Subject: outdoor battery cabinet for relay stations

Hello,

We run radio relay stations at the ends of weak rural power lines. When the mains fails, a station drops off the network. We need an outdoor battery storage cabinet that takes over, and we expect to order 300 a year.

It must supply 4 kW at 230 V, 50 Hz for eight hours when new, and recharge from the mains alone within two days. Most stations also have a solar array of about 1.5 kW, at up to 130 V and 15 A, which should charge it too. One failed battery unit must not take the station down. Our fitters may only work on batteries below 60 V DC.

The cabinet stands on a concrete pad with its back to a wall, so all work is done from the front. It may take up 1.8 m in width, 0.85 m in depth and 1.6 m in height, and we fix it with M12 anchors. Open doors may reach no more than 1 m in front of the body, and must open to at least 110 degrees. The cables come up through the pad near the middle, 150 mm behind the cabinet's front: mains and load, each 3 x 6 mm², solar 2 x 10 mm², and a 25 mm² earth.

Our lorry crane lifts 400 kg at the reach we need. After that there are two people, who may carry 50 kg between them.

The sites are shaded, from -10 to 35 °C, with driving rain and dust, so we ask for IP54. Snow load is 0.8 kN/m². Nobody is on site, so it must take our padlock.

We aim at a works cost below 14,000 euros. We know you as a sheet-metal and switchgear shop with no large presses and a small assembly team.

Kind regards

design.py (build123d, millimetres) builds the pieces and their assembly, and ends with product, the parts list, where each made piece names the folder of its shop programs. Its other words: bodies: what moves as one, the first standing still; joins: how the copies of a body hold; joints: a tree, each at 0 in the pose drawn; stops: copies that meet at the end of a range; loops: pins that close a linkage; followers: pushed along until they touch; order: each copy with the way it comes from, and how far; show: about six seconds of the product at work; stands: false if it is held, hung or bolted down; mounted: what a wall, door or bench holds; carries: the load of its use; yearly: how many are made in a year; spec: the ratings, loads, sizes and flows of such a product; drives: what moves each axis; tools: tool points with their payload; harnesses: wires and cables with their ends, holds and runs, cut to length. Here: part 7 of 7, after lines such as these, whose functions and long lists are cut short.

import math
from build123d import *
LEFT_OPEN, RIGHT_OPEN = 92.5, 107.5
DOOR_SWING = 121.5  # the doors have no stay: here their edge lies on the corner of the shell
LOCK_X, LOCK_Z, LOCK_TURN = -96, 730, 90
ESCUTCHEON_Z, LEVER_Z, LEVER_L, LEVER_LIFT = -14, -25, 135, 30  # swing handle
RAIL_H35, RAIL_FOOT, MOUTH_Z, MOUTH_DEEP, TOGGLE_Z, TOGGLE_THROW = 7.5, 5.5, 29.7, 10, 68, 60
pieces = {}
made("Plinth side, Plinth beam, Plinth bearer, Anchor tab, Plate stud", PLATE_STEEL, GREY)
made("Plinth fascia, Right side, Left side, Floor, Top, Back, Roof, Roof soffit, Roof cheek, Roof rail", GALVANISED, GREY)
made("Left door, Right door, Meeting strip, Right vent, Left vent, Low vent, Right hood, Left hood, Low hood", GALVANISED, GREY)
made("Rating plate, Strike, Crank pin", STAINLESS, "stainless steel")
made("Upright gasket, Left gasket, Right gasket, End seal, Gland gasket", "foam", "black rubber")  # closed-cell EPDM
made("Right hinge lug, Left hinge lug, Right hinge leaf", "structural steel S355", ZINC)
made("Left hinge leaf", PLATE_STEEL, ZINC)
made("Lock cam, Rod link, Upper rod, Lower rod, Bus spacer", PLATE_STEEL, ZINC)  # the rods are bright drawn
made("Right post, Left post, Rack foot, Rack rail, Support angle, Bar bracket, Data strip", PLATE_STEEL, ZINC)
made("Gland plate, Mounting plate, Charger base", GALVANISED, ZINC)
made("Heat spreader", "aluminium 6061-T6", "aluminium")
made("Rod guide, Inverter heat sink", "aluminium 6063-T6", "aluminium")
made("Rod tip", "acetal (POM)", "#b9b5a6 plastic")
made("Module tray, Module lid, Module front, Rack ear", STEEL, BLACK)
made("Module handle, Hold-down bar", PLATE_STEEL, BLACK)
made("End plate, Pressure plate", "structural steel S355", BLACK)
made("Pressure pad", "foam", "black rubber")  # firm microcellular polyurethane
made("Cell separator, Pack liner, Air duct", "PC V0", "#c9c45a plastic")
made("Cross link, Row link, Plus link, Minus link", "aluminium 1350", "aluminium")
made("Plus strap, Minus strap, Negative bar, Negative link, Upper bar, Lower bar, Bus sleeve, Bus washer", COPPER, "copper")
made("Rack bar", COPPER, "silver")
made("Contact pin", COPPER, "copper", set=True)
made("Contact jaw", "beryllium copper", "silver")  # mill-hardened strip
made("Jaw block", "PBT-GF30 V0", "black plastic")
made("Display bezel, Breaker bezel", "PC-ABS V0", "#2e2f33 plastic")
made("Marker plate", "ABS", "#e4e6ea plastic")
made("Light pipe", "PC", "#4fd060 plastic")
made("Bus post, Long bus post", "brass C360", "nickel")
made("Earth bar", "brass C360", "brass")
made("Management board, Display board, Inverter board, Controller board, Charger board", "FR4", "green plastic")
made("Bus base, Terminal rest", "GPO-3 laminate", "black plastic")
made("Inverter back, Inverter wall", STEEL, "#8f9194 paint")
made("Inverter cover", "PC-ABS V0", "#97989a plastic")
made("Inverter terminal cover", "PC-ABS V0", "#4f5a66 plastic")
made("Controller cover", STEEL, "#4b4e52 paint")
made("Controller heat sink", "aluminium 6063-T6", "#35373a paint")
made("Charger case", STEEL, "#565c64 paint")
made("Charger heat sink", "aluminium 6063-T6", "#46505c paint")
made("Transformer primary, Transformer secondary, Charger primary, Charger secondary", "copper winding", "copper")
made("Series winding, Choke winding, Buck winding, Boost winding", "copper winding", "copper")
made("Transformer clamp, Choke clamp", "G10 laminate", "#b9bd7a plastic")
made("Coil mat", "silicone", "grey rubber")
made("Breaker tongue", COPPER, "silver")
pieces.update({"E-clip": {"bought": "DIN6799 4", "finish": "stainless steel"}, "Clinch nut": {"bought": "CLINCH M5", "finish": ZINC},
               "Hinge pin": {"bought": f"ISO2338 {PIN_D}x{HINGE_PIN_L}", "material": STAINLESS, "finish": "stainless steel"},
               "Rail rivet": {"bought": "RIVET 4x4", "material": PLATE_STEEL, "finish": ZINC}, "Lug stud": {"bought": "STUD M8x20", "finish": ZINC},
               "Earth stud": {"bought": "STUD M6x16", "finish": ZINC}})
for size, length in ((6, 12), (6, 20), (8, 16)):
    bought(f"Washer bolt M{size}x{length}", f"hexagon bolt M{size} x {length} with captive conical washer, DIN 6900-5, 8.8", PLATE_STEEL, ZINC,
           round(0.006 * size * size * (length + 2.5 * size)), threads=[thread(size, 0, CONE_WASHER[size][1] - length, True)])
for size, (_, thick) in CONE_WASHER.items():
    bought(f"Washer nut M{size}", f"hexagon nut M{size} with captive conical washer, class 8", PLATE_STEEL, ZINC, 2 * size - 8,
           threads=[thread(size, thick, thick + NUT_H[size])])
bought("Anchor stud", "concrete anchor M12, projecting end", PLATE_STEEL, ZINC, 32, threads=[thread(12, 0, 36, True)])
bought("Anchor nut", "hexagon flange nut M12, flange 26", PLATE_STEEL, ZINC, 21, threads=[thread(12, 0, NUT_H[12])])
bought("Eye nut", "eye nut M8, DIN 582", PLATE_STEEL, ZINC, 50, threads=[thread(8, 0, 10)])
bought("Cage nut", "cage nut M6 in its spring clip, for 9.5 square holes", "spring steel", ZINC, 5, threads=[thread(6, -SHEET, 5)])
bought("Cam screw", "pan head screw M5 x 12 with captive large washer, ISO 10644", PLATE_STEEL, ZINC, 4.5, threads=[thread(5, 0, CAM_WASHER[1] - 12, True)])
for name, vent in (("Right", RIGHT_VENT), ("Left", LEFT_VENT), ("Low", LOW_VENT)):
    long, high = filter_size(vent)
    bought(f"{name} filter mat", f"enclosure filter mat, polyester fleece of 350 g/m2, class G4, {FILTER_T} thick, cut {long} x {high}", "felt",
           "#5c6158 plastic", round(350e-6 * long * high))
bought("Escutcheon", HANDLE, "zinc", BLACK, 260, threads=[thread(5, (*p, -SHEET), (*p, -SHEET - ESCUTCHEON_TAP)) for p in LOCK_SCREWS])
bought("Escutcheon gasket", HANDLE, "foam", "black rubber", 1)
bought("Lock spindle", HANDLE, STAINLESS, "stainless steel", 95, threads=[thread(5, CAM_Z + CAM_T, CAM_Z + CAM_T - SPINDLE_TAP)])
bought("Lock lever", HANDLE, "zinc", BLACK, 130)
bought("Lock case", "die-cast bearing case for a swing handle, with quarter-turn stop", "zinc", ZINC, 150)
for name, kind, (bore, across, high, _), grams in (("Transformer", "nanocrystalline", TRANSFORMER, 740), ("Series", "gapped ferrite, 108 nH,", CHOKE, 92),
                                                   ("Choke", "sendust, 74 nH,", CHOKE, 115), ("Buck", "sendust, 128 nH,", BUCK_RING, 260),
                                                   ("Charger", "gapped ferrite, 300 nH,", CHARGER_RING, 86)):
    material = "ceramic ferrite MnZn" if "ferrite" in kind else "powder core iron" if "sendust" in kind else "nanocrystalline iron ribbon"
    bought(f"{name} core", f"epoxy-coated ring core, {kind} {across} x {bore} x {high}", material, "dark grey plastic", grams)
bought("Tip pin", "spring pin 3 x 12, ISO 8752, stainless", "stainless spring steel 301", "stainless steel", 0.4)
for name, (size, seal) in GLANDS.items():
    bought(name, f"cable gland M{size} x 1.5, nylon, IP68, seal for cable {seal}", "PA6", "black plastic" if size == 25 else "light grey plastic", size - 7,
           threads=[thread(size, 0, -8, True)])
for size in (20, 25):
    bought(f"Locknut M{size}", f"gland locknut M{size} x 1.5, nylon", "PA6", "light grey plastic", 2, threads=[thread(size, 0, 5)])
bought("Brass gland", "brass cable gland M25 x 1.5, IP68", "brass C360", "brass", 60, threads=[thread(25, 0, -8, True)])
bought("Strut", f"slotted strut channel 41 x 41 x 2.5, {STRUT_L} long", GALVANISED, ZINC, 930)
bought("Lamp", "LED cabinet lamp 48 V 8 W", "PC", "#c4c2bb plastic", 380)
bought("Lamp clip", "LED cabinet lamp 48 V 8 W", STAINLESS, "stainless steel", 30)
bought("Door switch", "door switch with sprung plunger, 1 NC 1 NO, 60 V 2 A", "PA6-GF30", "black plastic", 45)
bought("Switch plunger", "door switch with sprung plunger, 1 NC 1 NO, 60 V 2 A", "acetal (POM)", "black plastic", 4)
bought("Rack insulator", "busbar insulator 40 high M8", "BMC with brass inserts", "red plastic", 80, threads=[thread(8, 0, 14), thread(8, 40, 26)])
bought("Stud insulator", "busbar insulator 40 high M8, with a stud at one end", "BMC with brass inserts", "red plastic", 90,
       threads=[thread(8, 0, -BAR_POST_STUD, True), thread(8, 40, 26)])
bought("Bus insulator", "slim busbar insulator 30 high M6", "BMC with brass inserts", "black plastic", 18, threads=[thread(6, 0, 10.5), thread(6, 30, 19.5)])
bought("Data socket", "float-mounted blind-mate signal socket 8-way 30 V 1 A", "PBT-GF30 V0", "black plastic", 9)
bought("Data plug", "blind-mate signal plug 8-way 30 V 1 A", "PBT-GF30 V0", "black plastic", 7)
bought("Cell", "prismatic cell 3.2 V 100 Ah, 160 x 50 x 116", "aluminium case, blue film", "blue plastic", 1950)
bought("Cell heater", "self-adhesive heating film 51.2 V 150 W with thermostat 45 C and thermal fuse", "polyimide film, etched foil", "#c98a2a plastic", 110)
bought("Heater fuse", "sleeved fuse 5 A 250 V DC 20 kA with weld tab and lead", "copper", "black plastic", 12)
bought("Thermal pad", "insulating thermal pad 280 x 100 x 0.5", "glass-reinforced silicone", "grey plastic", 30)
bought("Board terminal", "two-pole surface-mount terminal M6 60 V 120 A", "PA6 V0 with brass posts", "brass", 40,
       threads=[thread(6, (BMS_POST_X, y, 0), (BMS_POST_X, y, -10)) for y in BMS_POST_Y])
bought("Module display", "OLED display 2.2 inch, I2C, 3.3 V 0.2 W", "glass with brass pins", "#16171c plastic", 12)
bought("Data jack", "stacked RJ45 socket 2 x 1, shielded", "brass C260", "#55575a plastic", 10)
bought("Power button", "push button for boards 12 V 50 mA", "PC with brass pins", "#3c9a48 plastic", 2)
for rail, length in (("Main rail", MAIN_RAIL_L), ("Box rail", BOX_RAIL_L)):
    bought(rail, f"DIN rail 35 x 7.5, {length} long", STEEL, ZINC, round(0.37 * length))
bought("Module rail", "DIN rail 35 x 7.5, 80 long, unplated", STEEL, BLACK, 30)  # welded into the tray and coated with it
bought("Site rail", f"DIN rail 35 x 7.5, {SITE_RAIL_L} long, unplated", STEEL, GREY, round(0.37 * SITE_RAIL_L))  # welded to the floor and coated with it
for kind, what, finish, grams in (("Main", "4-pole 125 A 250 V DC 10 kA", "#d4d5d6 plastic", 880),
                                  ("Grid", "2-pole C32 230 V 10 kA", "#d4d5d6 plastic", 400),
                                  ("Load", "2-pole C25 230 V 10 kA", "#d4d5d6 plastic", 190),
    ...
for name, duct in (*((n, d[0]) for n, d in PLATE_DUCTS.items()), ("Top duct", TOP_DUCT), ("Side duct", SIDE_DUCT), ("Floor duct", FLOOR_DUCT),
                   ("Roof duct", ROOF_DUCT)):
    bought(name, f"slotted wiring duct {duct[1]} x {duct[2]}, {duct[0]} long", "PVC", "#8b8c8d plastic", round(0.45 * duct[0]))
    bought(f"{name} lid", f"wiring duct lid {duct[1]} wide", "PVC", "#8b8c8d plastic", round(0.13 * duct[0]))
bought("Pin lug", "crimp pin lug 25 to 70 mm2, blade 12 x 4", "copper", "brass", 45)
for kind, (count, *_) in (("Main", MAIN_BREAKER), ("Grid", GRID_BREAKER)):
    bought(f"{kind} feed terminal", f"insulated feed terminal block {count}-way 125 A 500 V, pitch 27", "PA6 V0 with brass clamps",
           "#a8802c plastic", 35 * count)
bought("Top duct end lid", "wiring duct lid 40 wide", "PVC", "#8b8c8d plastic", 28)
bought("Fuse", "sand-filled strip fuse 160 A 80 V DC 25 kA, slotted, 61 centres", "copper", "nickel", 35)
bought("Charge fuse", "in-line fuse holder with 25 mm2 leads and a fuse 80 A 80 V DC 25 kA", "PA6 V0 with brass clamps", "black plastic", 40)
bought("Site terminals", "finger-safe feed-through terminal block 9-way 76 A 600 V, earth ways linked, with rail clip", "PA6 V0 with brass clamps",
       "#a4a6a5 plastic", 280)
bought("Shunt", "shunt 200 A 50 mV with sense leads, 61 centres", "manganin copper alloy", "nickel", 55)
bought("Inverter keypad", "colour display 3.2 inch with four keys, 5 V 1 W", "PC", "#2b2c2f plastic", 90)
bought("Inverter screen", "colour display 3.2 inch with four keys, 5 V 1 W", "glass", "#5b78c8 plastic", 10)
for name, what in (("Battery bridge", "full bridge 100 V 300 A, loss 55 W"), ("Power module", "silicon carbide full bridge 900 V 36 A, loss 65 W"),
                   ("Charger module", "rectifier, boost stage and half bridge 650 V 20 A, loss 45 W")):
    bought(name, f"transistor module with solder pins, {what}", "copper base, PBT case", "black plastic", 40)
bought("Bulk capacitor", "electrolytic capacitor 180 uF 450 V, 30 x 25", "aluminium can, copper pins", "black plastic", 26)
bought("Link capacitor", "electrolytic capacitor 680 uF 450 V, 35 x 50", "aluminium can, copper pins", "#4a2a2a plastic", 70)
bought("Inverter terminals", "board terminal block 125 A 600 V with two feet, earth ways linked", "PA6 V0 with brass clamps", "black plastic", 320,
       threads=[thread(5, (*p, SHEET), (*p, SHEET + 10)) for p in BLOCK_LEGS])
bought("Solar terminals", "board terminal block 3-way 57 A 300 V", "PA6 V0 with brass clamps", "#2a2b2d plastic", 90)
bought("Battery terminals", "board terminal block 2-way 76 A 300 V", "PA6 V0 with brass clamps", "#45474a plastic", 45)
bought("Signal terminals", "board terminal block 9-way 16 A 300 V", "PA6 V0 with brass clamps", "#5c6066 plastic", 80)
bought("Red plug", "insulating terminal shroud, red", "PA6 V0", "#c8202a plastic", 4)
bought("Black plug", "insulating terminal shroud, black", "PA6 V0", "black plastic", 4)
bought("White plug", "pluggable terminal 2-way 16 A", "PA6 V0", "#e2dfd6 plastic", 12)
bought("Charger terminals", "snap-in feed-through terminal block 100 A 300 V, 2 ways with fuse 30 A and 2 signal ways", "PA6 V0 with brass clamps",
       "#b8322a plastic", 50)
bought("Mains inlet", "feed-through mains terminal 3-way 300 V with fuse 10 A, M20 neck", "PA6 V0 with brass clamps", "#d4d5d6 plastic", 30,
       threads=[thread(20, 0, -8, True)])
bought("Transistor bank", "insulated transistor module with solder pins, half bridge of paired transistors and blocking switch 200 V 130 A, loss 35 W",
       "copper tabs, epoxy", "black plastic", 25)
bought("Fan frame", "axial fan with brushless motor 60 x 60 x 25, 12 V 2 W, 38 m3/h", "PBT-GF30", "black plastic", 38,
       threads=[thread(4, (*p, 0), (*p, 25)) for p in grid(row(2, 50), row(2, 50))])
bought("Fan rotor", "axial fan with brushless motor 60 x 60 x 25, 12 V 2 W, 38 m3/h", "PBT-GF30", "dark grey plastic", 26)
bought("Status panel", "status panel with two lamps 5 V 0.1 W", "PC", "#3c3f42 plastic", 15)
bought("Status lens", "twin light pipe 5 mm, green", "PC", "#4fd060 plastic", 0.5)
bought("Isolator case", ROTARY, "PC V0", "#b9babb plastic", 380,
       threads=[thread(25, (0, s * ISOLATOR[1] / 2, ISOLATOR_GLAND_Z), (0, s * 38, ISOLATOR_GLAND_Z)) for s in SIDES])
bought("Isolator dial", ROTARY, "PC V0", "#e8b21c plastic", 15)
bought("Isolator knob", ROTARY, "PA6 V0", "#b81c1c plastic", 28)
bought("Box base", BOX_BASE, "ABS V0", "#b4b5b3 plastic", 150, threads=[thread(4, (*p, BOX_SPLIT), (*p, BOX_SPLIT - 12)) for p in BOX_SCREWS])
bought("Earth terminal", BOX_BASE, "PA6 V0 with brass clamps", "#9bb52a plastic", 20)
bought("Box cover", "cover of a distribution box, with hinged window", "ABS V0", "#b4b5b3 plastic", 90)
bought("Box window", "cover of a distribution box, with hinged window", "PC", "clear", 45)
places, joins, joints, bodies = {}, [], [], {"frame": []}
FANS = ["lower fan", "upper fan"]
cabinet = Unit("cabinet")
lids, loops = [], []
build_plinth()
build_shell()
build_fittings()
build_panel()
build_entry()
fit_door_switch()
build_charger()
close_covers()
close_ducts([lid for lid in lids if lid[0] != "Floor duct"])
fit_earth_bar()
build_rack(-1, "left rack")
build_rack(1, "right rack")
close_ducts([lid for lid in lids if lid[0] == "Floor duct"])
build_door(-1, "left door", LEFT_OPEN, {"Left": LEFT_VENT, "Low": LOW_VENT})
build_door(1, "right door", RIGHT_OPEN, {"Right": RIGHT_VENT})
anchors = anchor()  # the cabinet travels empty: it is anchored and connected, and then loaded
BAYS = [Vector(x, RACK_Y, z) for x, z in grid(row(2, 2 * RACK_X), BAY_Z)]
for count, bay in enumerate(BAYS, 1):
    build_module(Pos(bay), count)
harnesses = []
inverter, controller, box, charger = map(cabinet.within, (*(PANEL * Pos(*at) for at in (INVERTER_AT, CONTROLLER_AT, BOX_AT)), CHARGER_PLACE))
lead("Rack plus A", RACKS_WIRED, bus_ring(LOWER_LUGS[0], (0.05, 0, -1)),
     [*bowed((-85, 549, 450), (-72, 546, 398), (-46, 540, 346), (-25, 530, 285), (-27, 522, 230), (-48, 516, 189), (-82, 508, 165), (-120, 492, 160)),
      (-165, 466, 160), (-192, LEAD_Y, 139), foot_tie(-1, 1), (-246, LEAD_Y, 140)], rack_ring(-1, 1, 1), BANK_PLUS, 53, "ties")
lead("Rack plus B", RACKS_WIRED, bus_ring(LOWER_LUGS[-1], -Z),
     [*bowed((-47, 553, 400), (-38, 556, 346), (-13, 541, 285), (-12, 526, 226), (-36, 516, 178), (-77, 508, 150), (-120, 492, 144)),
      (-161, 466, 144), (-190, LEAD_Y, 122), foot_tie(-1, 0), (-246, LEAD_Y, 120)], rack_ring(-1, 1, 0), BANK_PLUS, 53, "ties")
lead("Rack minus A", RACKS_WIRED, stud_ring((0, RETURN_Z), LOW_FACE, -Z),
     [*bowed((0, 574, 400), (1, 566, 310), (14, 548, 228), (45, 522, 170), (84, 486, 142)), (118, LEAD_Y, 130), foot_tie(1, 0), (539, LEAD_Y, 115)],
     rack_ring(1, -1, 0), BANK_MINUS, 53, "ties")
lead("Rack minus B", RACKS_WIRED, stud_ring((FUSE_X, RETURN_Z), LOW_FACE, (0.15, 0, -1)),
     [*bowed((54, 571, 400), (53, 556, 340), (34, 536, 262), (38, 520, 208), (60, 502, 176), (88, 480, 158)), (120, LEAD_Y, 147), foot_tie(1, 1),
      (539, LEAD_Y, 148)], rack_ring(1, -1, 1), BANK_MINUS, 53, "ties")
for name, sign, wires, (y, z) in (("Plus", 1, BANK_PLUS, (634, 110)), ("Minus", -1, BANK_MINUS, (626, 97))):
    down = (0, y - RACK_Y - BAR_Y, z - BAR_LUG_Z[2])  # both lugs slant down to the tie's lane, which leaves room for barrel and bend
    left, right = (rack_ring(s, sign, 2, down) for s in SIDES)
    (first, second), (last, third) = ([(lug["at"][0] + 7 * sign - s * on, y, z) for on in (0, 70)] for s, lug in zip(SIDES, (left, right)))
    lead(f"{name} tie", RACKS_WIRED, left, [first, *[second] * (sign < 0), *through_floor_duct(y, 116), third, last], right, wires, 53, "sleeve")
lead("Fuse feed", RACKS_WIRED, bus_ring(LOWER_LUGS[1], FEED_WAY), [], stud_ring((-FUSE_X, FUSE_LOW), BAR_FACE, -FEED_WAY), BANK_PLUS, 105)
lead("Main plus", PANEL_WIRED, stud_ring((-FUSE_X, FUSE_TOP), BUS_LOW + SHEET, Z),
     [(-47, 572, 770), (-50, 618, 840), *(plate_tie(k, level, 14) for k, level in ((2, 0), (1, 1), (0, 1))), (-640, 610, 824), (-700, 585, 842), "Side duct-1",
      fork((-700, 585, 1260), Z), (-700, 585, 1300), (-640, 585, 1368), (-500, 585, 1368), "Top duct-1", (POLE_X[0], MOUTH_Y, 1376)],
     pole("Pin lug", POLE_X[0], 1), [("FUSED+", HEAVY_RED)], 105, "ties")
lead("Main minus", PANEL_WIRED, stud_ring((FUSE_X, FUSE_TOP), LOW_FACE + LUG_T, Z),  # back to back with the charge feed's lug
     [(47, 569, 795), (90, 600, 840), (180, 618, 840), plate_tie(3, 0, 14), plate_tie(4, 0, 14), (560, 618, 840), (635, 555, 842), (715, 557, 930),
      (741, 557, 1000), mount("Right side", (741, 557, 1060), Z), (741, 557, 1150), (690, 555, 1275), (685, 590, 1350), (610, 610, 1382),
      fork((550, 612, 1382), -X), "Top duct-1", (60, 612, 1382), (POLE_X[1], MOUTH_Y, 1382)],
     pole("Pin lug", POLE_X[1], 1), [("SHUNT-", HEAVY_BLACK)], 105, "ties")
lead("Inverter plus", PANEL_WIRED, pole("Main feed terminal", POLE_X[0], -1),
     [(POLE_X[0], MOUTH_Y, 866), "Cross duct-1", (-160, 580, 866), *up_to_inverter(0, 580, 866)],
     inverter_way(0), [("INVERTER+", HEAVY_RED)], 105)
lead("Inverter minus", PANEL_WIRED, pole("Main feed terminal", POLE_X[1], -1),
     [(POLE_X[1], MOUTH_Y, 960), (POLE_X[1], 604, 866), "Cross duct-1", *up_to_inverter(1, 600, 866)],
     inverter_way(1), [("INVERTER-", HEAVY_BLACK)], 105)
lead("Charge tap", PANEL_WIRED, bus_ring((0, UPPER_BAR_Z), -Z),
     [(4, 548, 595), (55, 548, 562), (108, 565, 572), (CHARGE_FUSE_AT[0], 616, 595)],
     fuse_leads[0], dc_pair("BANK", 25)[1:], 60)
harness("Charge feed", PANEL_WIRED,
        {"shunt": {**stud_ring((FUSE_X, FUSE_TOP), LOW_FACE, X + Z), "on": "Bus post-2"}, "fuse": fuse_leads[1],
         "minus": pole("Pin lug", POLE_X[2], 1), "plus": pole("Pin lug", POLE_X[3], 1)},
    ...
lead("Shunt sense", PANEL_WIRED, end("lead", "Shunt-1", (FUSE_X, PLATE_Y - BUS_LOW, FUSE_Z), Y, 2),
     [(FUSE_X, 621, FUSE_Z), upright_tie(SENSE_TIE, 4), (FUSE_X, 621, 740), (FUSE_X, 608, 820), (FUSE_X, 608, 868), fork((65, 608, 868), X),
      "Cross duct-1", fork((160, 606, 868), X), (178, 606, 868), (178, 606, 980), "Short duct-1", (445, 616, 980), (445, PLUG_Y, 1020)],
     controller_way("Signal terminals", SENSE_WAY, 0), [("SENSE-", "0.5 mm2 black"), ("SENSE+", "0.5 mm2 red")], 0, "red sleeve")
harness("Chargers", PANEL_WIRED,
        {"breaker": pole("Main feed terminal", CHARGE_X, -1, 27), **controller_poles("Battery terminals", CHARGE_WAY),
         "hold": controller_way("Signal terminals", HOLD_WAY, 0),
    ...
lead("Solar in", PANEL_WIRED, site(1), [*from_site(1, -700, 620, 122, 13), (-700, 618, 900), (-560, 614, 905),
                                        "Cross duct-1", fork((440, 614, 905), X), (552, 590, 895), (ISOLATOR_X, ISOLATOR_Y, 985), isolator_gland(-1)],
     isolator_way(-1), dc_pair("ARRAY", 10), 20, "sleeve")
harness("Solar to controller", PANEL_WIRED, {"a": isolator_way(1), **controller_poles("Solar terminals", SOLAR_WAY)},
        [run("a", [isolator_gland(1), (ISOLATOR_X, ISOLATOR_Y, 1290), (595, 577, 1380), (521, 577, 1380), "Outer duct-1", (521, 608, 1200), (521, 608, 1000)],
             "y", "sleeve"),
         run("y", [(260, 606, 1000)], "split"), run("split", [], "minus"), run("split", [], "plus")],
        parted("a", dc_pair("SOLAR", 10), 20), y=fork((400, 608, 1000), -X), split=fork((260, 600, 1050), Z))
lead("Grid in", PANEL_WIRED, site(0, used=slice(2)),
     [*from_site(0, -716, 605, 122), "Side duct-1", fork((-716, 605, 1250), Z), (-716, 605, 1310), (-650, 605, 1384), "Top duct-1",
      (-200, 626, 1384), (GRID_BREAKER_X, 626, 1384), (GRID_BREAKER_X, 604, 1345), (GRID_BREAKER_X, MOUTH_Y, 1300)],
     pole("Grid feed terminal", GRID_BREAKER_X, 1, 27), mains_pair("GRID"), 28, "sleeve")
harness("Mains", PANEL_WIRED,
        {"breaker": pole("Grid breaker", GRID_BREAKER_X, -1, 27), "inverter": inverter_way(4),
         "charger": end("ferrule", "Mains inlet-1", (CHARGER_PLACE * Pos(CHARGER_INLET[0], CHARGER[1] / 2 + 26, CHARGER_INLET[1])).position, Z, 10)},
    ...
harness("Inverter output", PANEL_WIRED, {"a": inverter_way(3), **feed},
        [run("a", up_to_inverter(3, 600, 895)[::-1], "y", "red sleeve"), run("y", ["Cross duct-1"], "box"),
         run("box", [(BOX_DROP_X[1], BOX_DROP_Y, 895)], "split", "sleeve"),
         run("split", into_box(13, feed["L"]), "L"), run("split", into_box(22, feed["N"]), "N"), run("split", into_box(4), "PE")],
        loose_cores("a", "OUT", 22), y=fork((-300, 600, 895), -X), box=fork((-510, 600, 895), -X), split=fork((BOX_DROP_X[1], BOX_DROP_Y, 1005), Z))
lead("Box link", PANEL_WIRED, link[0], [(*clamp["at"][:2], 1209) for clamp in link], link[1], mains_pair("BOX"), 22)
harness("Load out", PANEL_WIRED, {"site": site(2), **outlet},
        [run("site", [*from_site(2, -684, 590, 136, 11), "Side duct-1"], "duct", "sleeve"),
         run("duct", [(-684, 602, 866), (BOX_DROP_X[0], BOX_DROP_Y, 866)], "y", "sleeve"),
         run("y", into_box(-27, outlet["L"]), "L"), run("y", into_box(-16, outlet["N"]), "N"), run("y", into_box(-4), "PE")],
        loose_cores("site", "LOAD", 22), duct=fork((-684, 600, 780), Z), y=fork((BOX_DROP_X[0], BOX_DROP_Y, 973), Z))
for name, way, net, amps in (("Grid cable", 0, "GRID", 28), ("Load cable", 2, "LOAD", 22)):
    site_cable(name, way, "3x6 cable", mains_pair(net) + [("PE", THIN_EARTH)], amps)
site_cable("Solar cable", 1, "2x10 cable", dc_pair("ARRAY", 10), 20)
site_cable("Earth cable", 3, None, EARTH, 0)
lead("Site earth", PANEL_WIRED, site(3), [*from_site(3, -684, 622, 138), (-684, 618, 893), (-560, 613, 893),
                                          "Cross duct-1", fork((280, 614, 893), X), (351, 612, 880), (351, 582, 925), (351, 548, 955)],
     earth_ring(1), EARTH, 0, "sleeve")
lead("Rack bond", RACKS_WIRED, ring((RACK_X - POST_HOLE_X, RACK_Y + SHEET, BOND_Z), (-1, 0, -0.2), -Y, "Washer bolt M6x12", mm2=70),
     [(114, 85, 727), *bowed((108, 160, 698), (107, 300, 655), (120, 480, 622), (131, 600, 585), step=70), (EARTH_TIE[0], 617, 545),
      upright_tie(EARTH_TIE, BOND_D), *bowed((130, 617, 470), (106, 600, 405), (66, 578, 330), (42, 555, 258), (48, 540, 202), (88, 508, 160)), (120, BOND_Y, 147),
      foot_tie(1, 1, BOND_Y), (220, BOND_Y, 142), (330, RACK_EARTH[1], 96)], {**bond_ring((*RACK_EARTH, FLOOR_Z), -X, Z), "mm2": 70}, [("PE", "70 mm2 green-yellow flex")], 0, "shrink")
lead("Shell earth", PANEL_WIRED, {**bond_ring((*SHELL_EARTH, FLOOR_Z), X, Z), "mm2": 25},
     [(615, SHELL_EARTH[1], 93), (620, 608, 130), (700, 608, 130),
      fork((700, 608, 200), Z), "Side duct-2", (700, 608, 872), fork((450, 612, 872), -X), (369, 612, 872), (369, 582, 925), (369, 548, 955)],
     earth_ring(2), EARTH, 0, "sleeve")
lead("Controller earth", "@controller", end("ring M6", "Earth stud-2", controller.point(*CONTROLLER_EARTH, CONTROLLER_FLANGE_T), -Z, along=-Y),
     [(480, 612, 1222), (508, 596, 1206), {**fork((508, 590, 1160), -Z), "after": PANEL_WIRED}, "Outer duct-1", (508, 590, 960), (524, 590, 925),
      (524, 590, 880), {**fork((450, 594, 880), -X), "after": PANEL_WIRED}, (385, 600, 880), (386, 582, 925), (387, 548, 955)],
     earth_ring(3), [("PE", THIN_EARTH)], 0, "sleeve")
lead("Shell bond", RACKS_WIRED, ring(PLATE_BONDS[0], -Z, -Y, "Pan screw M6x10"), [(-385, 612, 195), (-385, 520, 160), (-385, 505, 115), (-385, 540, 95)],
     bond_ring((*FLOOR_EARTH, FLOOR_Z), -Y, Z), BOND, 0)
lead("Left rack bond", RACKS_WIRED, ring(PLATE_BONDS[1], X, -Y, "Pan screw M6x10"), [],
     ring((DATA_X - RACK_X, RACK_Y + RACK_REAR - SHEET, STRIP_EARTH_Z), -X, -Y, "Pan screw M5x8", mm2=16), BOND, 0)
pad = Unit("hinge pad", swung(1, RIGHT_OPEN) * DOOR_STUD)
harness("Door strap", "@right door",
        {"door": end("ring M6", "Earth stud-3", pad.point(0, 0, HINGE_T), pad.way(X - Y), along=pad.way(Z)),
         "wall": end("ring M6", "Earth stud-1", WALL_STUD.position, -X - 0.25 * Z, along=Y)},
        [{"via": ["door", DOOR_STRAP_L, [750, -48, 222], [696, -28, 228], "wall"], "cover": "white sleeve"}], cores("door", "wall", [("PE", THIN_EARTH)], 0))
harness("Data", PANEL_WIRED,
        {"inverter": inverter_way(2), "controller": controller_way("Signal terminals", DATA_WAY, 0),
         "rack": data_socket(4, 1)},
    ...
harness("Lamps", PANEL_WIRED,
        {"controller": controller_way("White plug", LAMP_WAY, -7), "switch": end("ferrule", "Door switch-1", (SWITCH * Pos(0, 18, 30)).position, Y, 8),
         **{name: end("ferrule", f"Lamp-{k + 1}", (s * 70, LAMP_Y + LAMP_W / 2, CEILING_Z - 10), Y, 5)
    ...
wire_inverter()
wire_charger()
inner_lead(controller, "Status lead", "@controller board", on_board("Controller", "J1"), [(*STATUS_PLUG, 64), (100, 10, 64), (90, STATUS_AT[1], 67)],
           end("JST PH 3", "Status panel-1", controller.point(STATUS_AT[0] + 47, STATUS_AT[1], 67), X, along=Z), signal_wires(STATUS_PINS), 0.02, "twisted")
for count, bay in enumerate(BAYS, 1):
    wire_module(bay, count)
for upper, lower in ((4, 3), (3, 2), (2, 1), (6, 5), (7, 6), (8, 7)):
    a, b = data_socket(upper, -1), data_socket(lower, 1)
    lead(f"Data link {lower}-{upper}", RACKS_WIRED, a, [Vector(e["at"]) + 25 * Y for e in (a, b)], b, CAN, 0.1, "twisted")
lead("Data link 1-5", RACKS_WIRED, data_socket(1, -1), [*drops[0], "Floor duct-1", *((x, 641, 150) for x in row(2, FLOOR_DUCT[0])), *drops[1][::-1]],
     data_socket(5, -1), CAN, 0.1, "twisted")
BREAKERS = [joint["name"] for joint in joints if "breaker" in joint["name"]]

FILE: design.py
product = {
    "name": "Outdoor battery storage cabinet",
    "yearly": 300,
    "pieces": pieces,
    "bodies": bodies,
    "joins": joins,
    "joints": sorted(joints, key=lambda joint: joint["on"] != "frame"),
    "loops": loops,
    "stops": [{"joint": "left door", "at": DOOR_SWING - LEFT_OPEN, "between": ["Left door-1", "Left side-1"]},
              {"joint": "right door", "at": DOOR_SWING - RIGHT_OPEN, "between": ["Right door-1", "Right side-1"]},
              *[{"joint": "lock", "at": at, "between": ["Lock cam-1", "Lock case-1"]} for at in (0, LOCK_TURN)]],
    "followers": [{"joint": "door switch", "between": ["Switch plunger-1", "Right door-1"], "toward": -1}],
    "drives": [{"joint": fan, "by": [f"Fan frame-{k}", f"Fan rotor-{k}"], "rated": 0.002, "peak": 0.004, "speed": 27000, "brake": False}
               for k, fan in enumerate(FANS, 1)],
    "order": cabinet.steps,
    "harnesses": harnesses,
    "stands": False,
    "mounted": anchors + [f"Anchor tab-{k + 1}" for k in range(len(anchors))],
    "carries": [{"on": ["Roof-1"], "newtons": 1100}],  # snow
    "show": [{"move": {"isolator": 90, **dict.fromkeys(BREAKERS, TOGGLE_THROW), "box window": 90}, "seconds": 0.6},
             {"move": {"isolator": 0, **dict.fromkeys(BREAKERS, 0), "box window": 0, **dict.fromkeys(FANS, 720), "left door": -LEFT_OPEN}, "seconds": 1},
             {"move": {"right door": -RIGHT_OPEN}, "seconds": 1},
             {"move": {"lock": LOCK_TURN}, "seconds": 0.5},
             {"move": {"lever": -LEVER_LIFT}, "seconds": 0.4},
             {"move": {"lever": 0}, "seconds": 0.4},
             {"move": {"lock": 0}, "seconds": 0.5},
             {"move": {"right door": 0}, "seconds": 1},
             {"move": {"left door": 0}, "seconds": 1}],
    "spec": {"grams": 620000,
             "volts": 230, "hz": 50, "watts": 5000, "amps": 105, "ka": 18, "watts_lost": 350, "cooling": "AN", "ip": "IP54",
             "hot": {f"Cell heater-{k + 1}": 45 for k in range(len(BAYS))},
             "mates": [["Main rail-1", "DIN rail"], ["Main breaker-1", "DIN foot"], ["Gland plate-1", "gland hole M20"], ["Gland plate-1", "gland hole M25"],
                       ["Strut-1", "strut"], ["Fuse-1", "strip fuse 61"], ["Bus post-2", "stud M8"], ["Site terminals-1", "DIN foot"]],
             "swap": {"pull": [0, -1, 0], "grip": "Module handle-1", "live": False, "tools": True}},
}
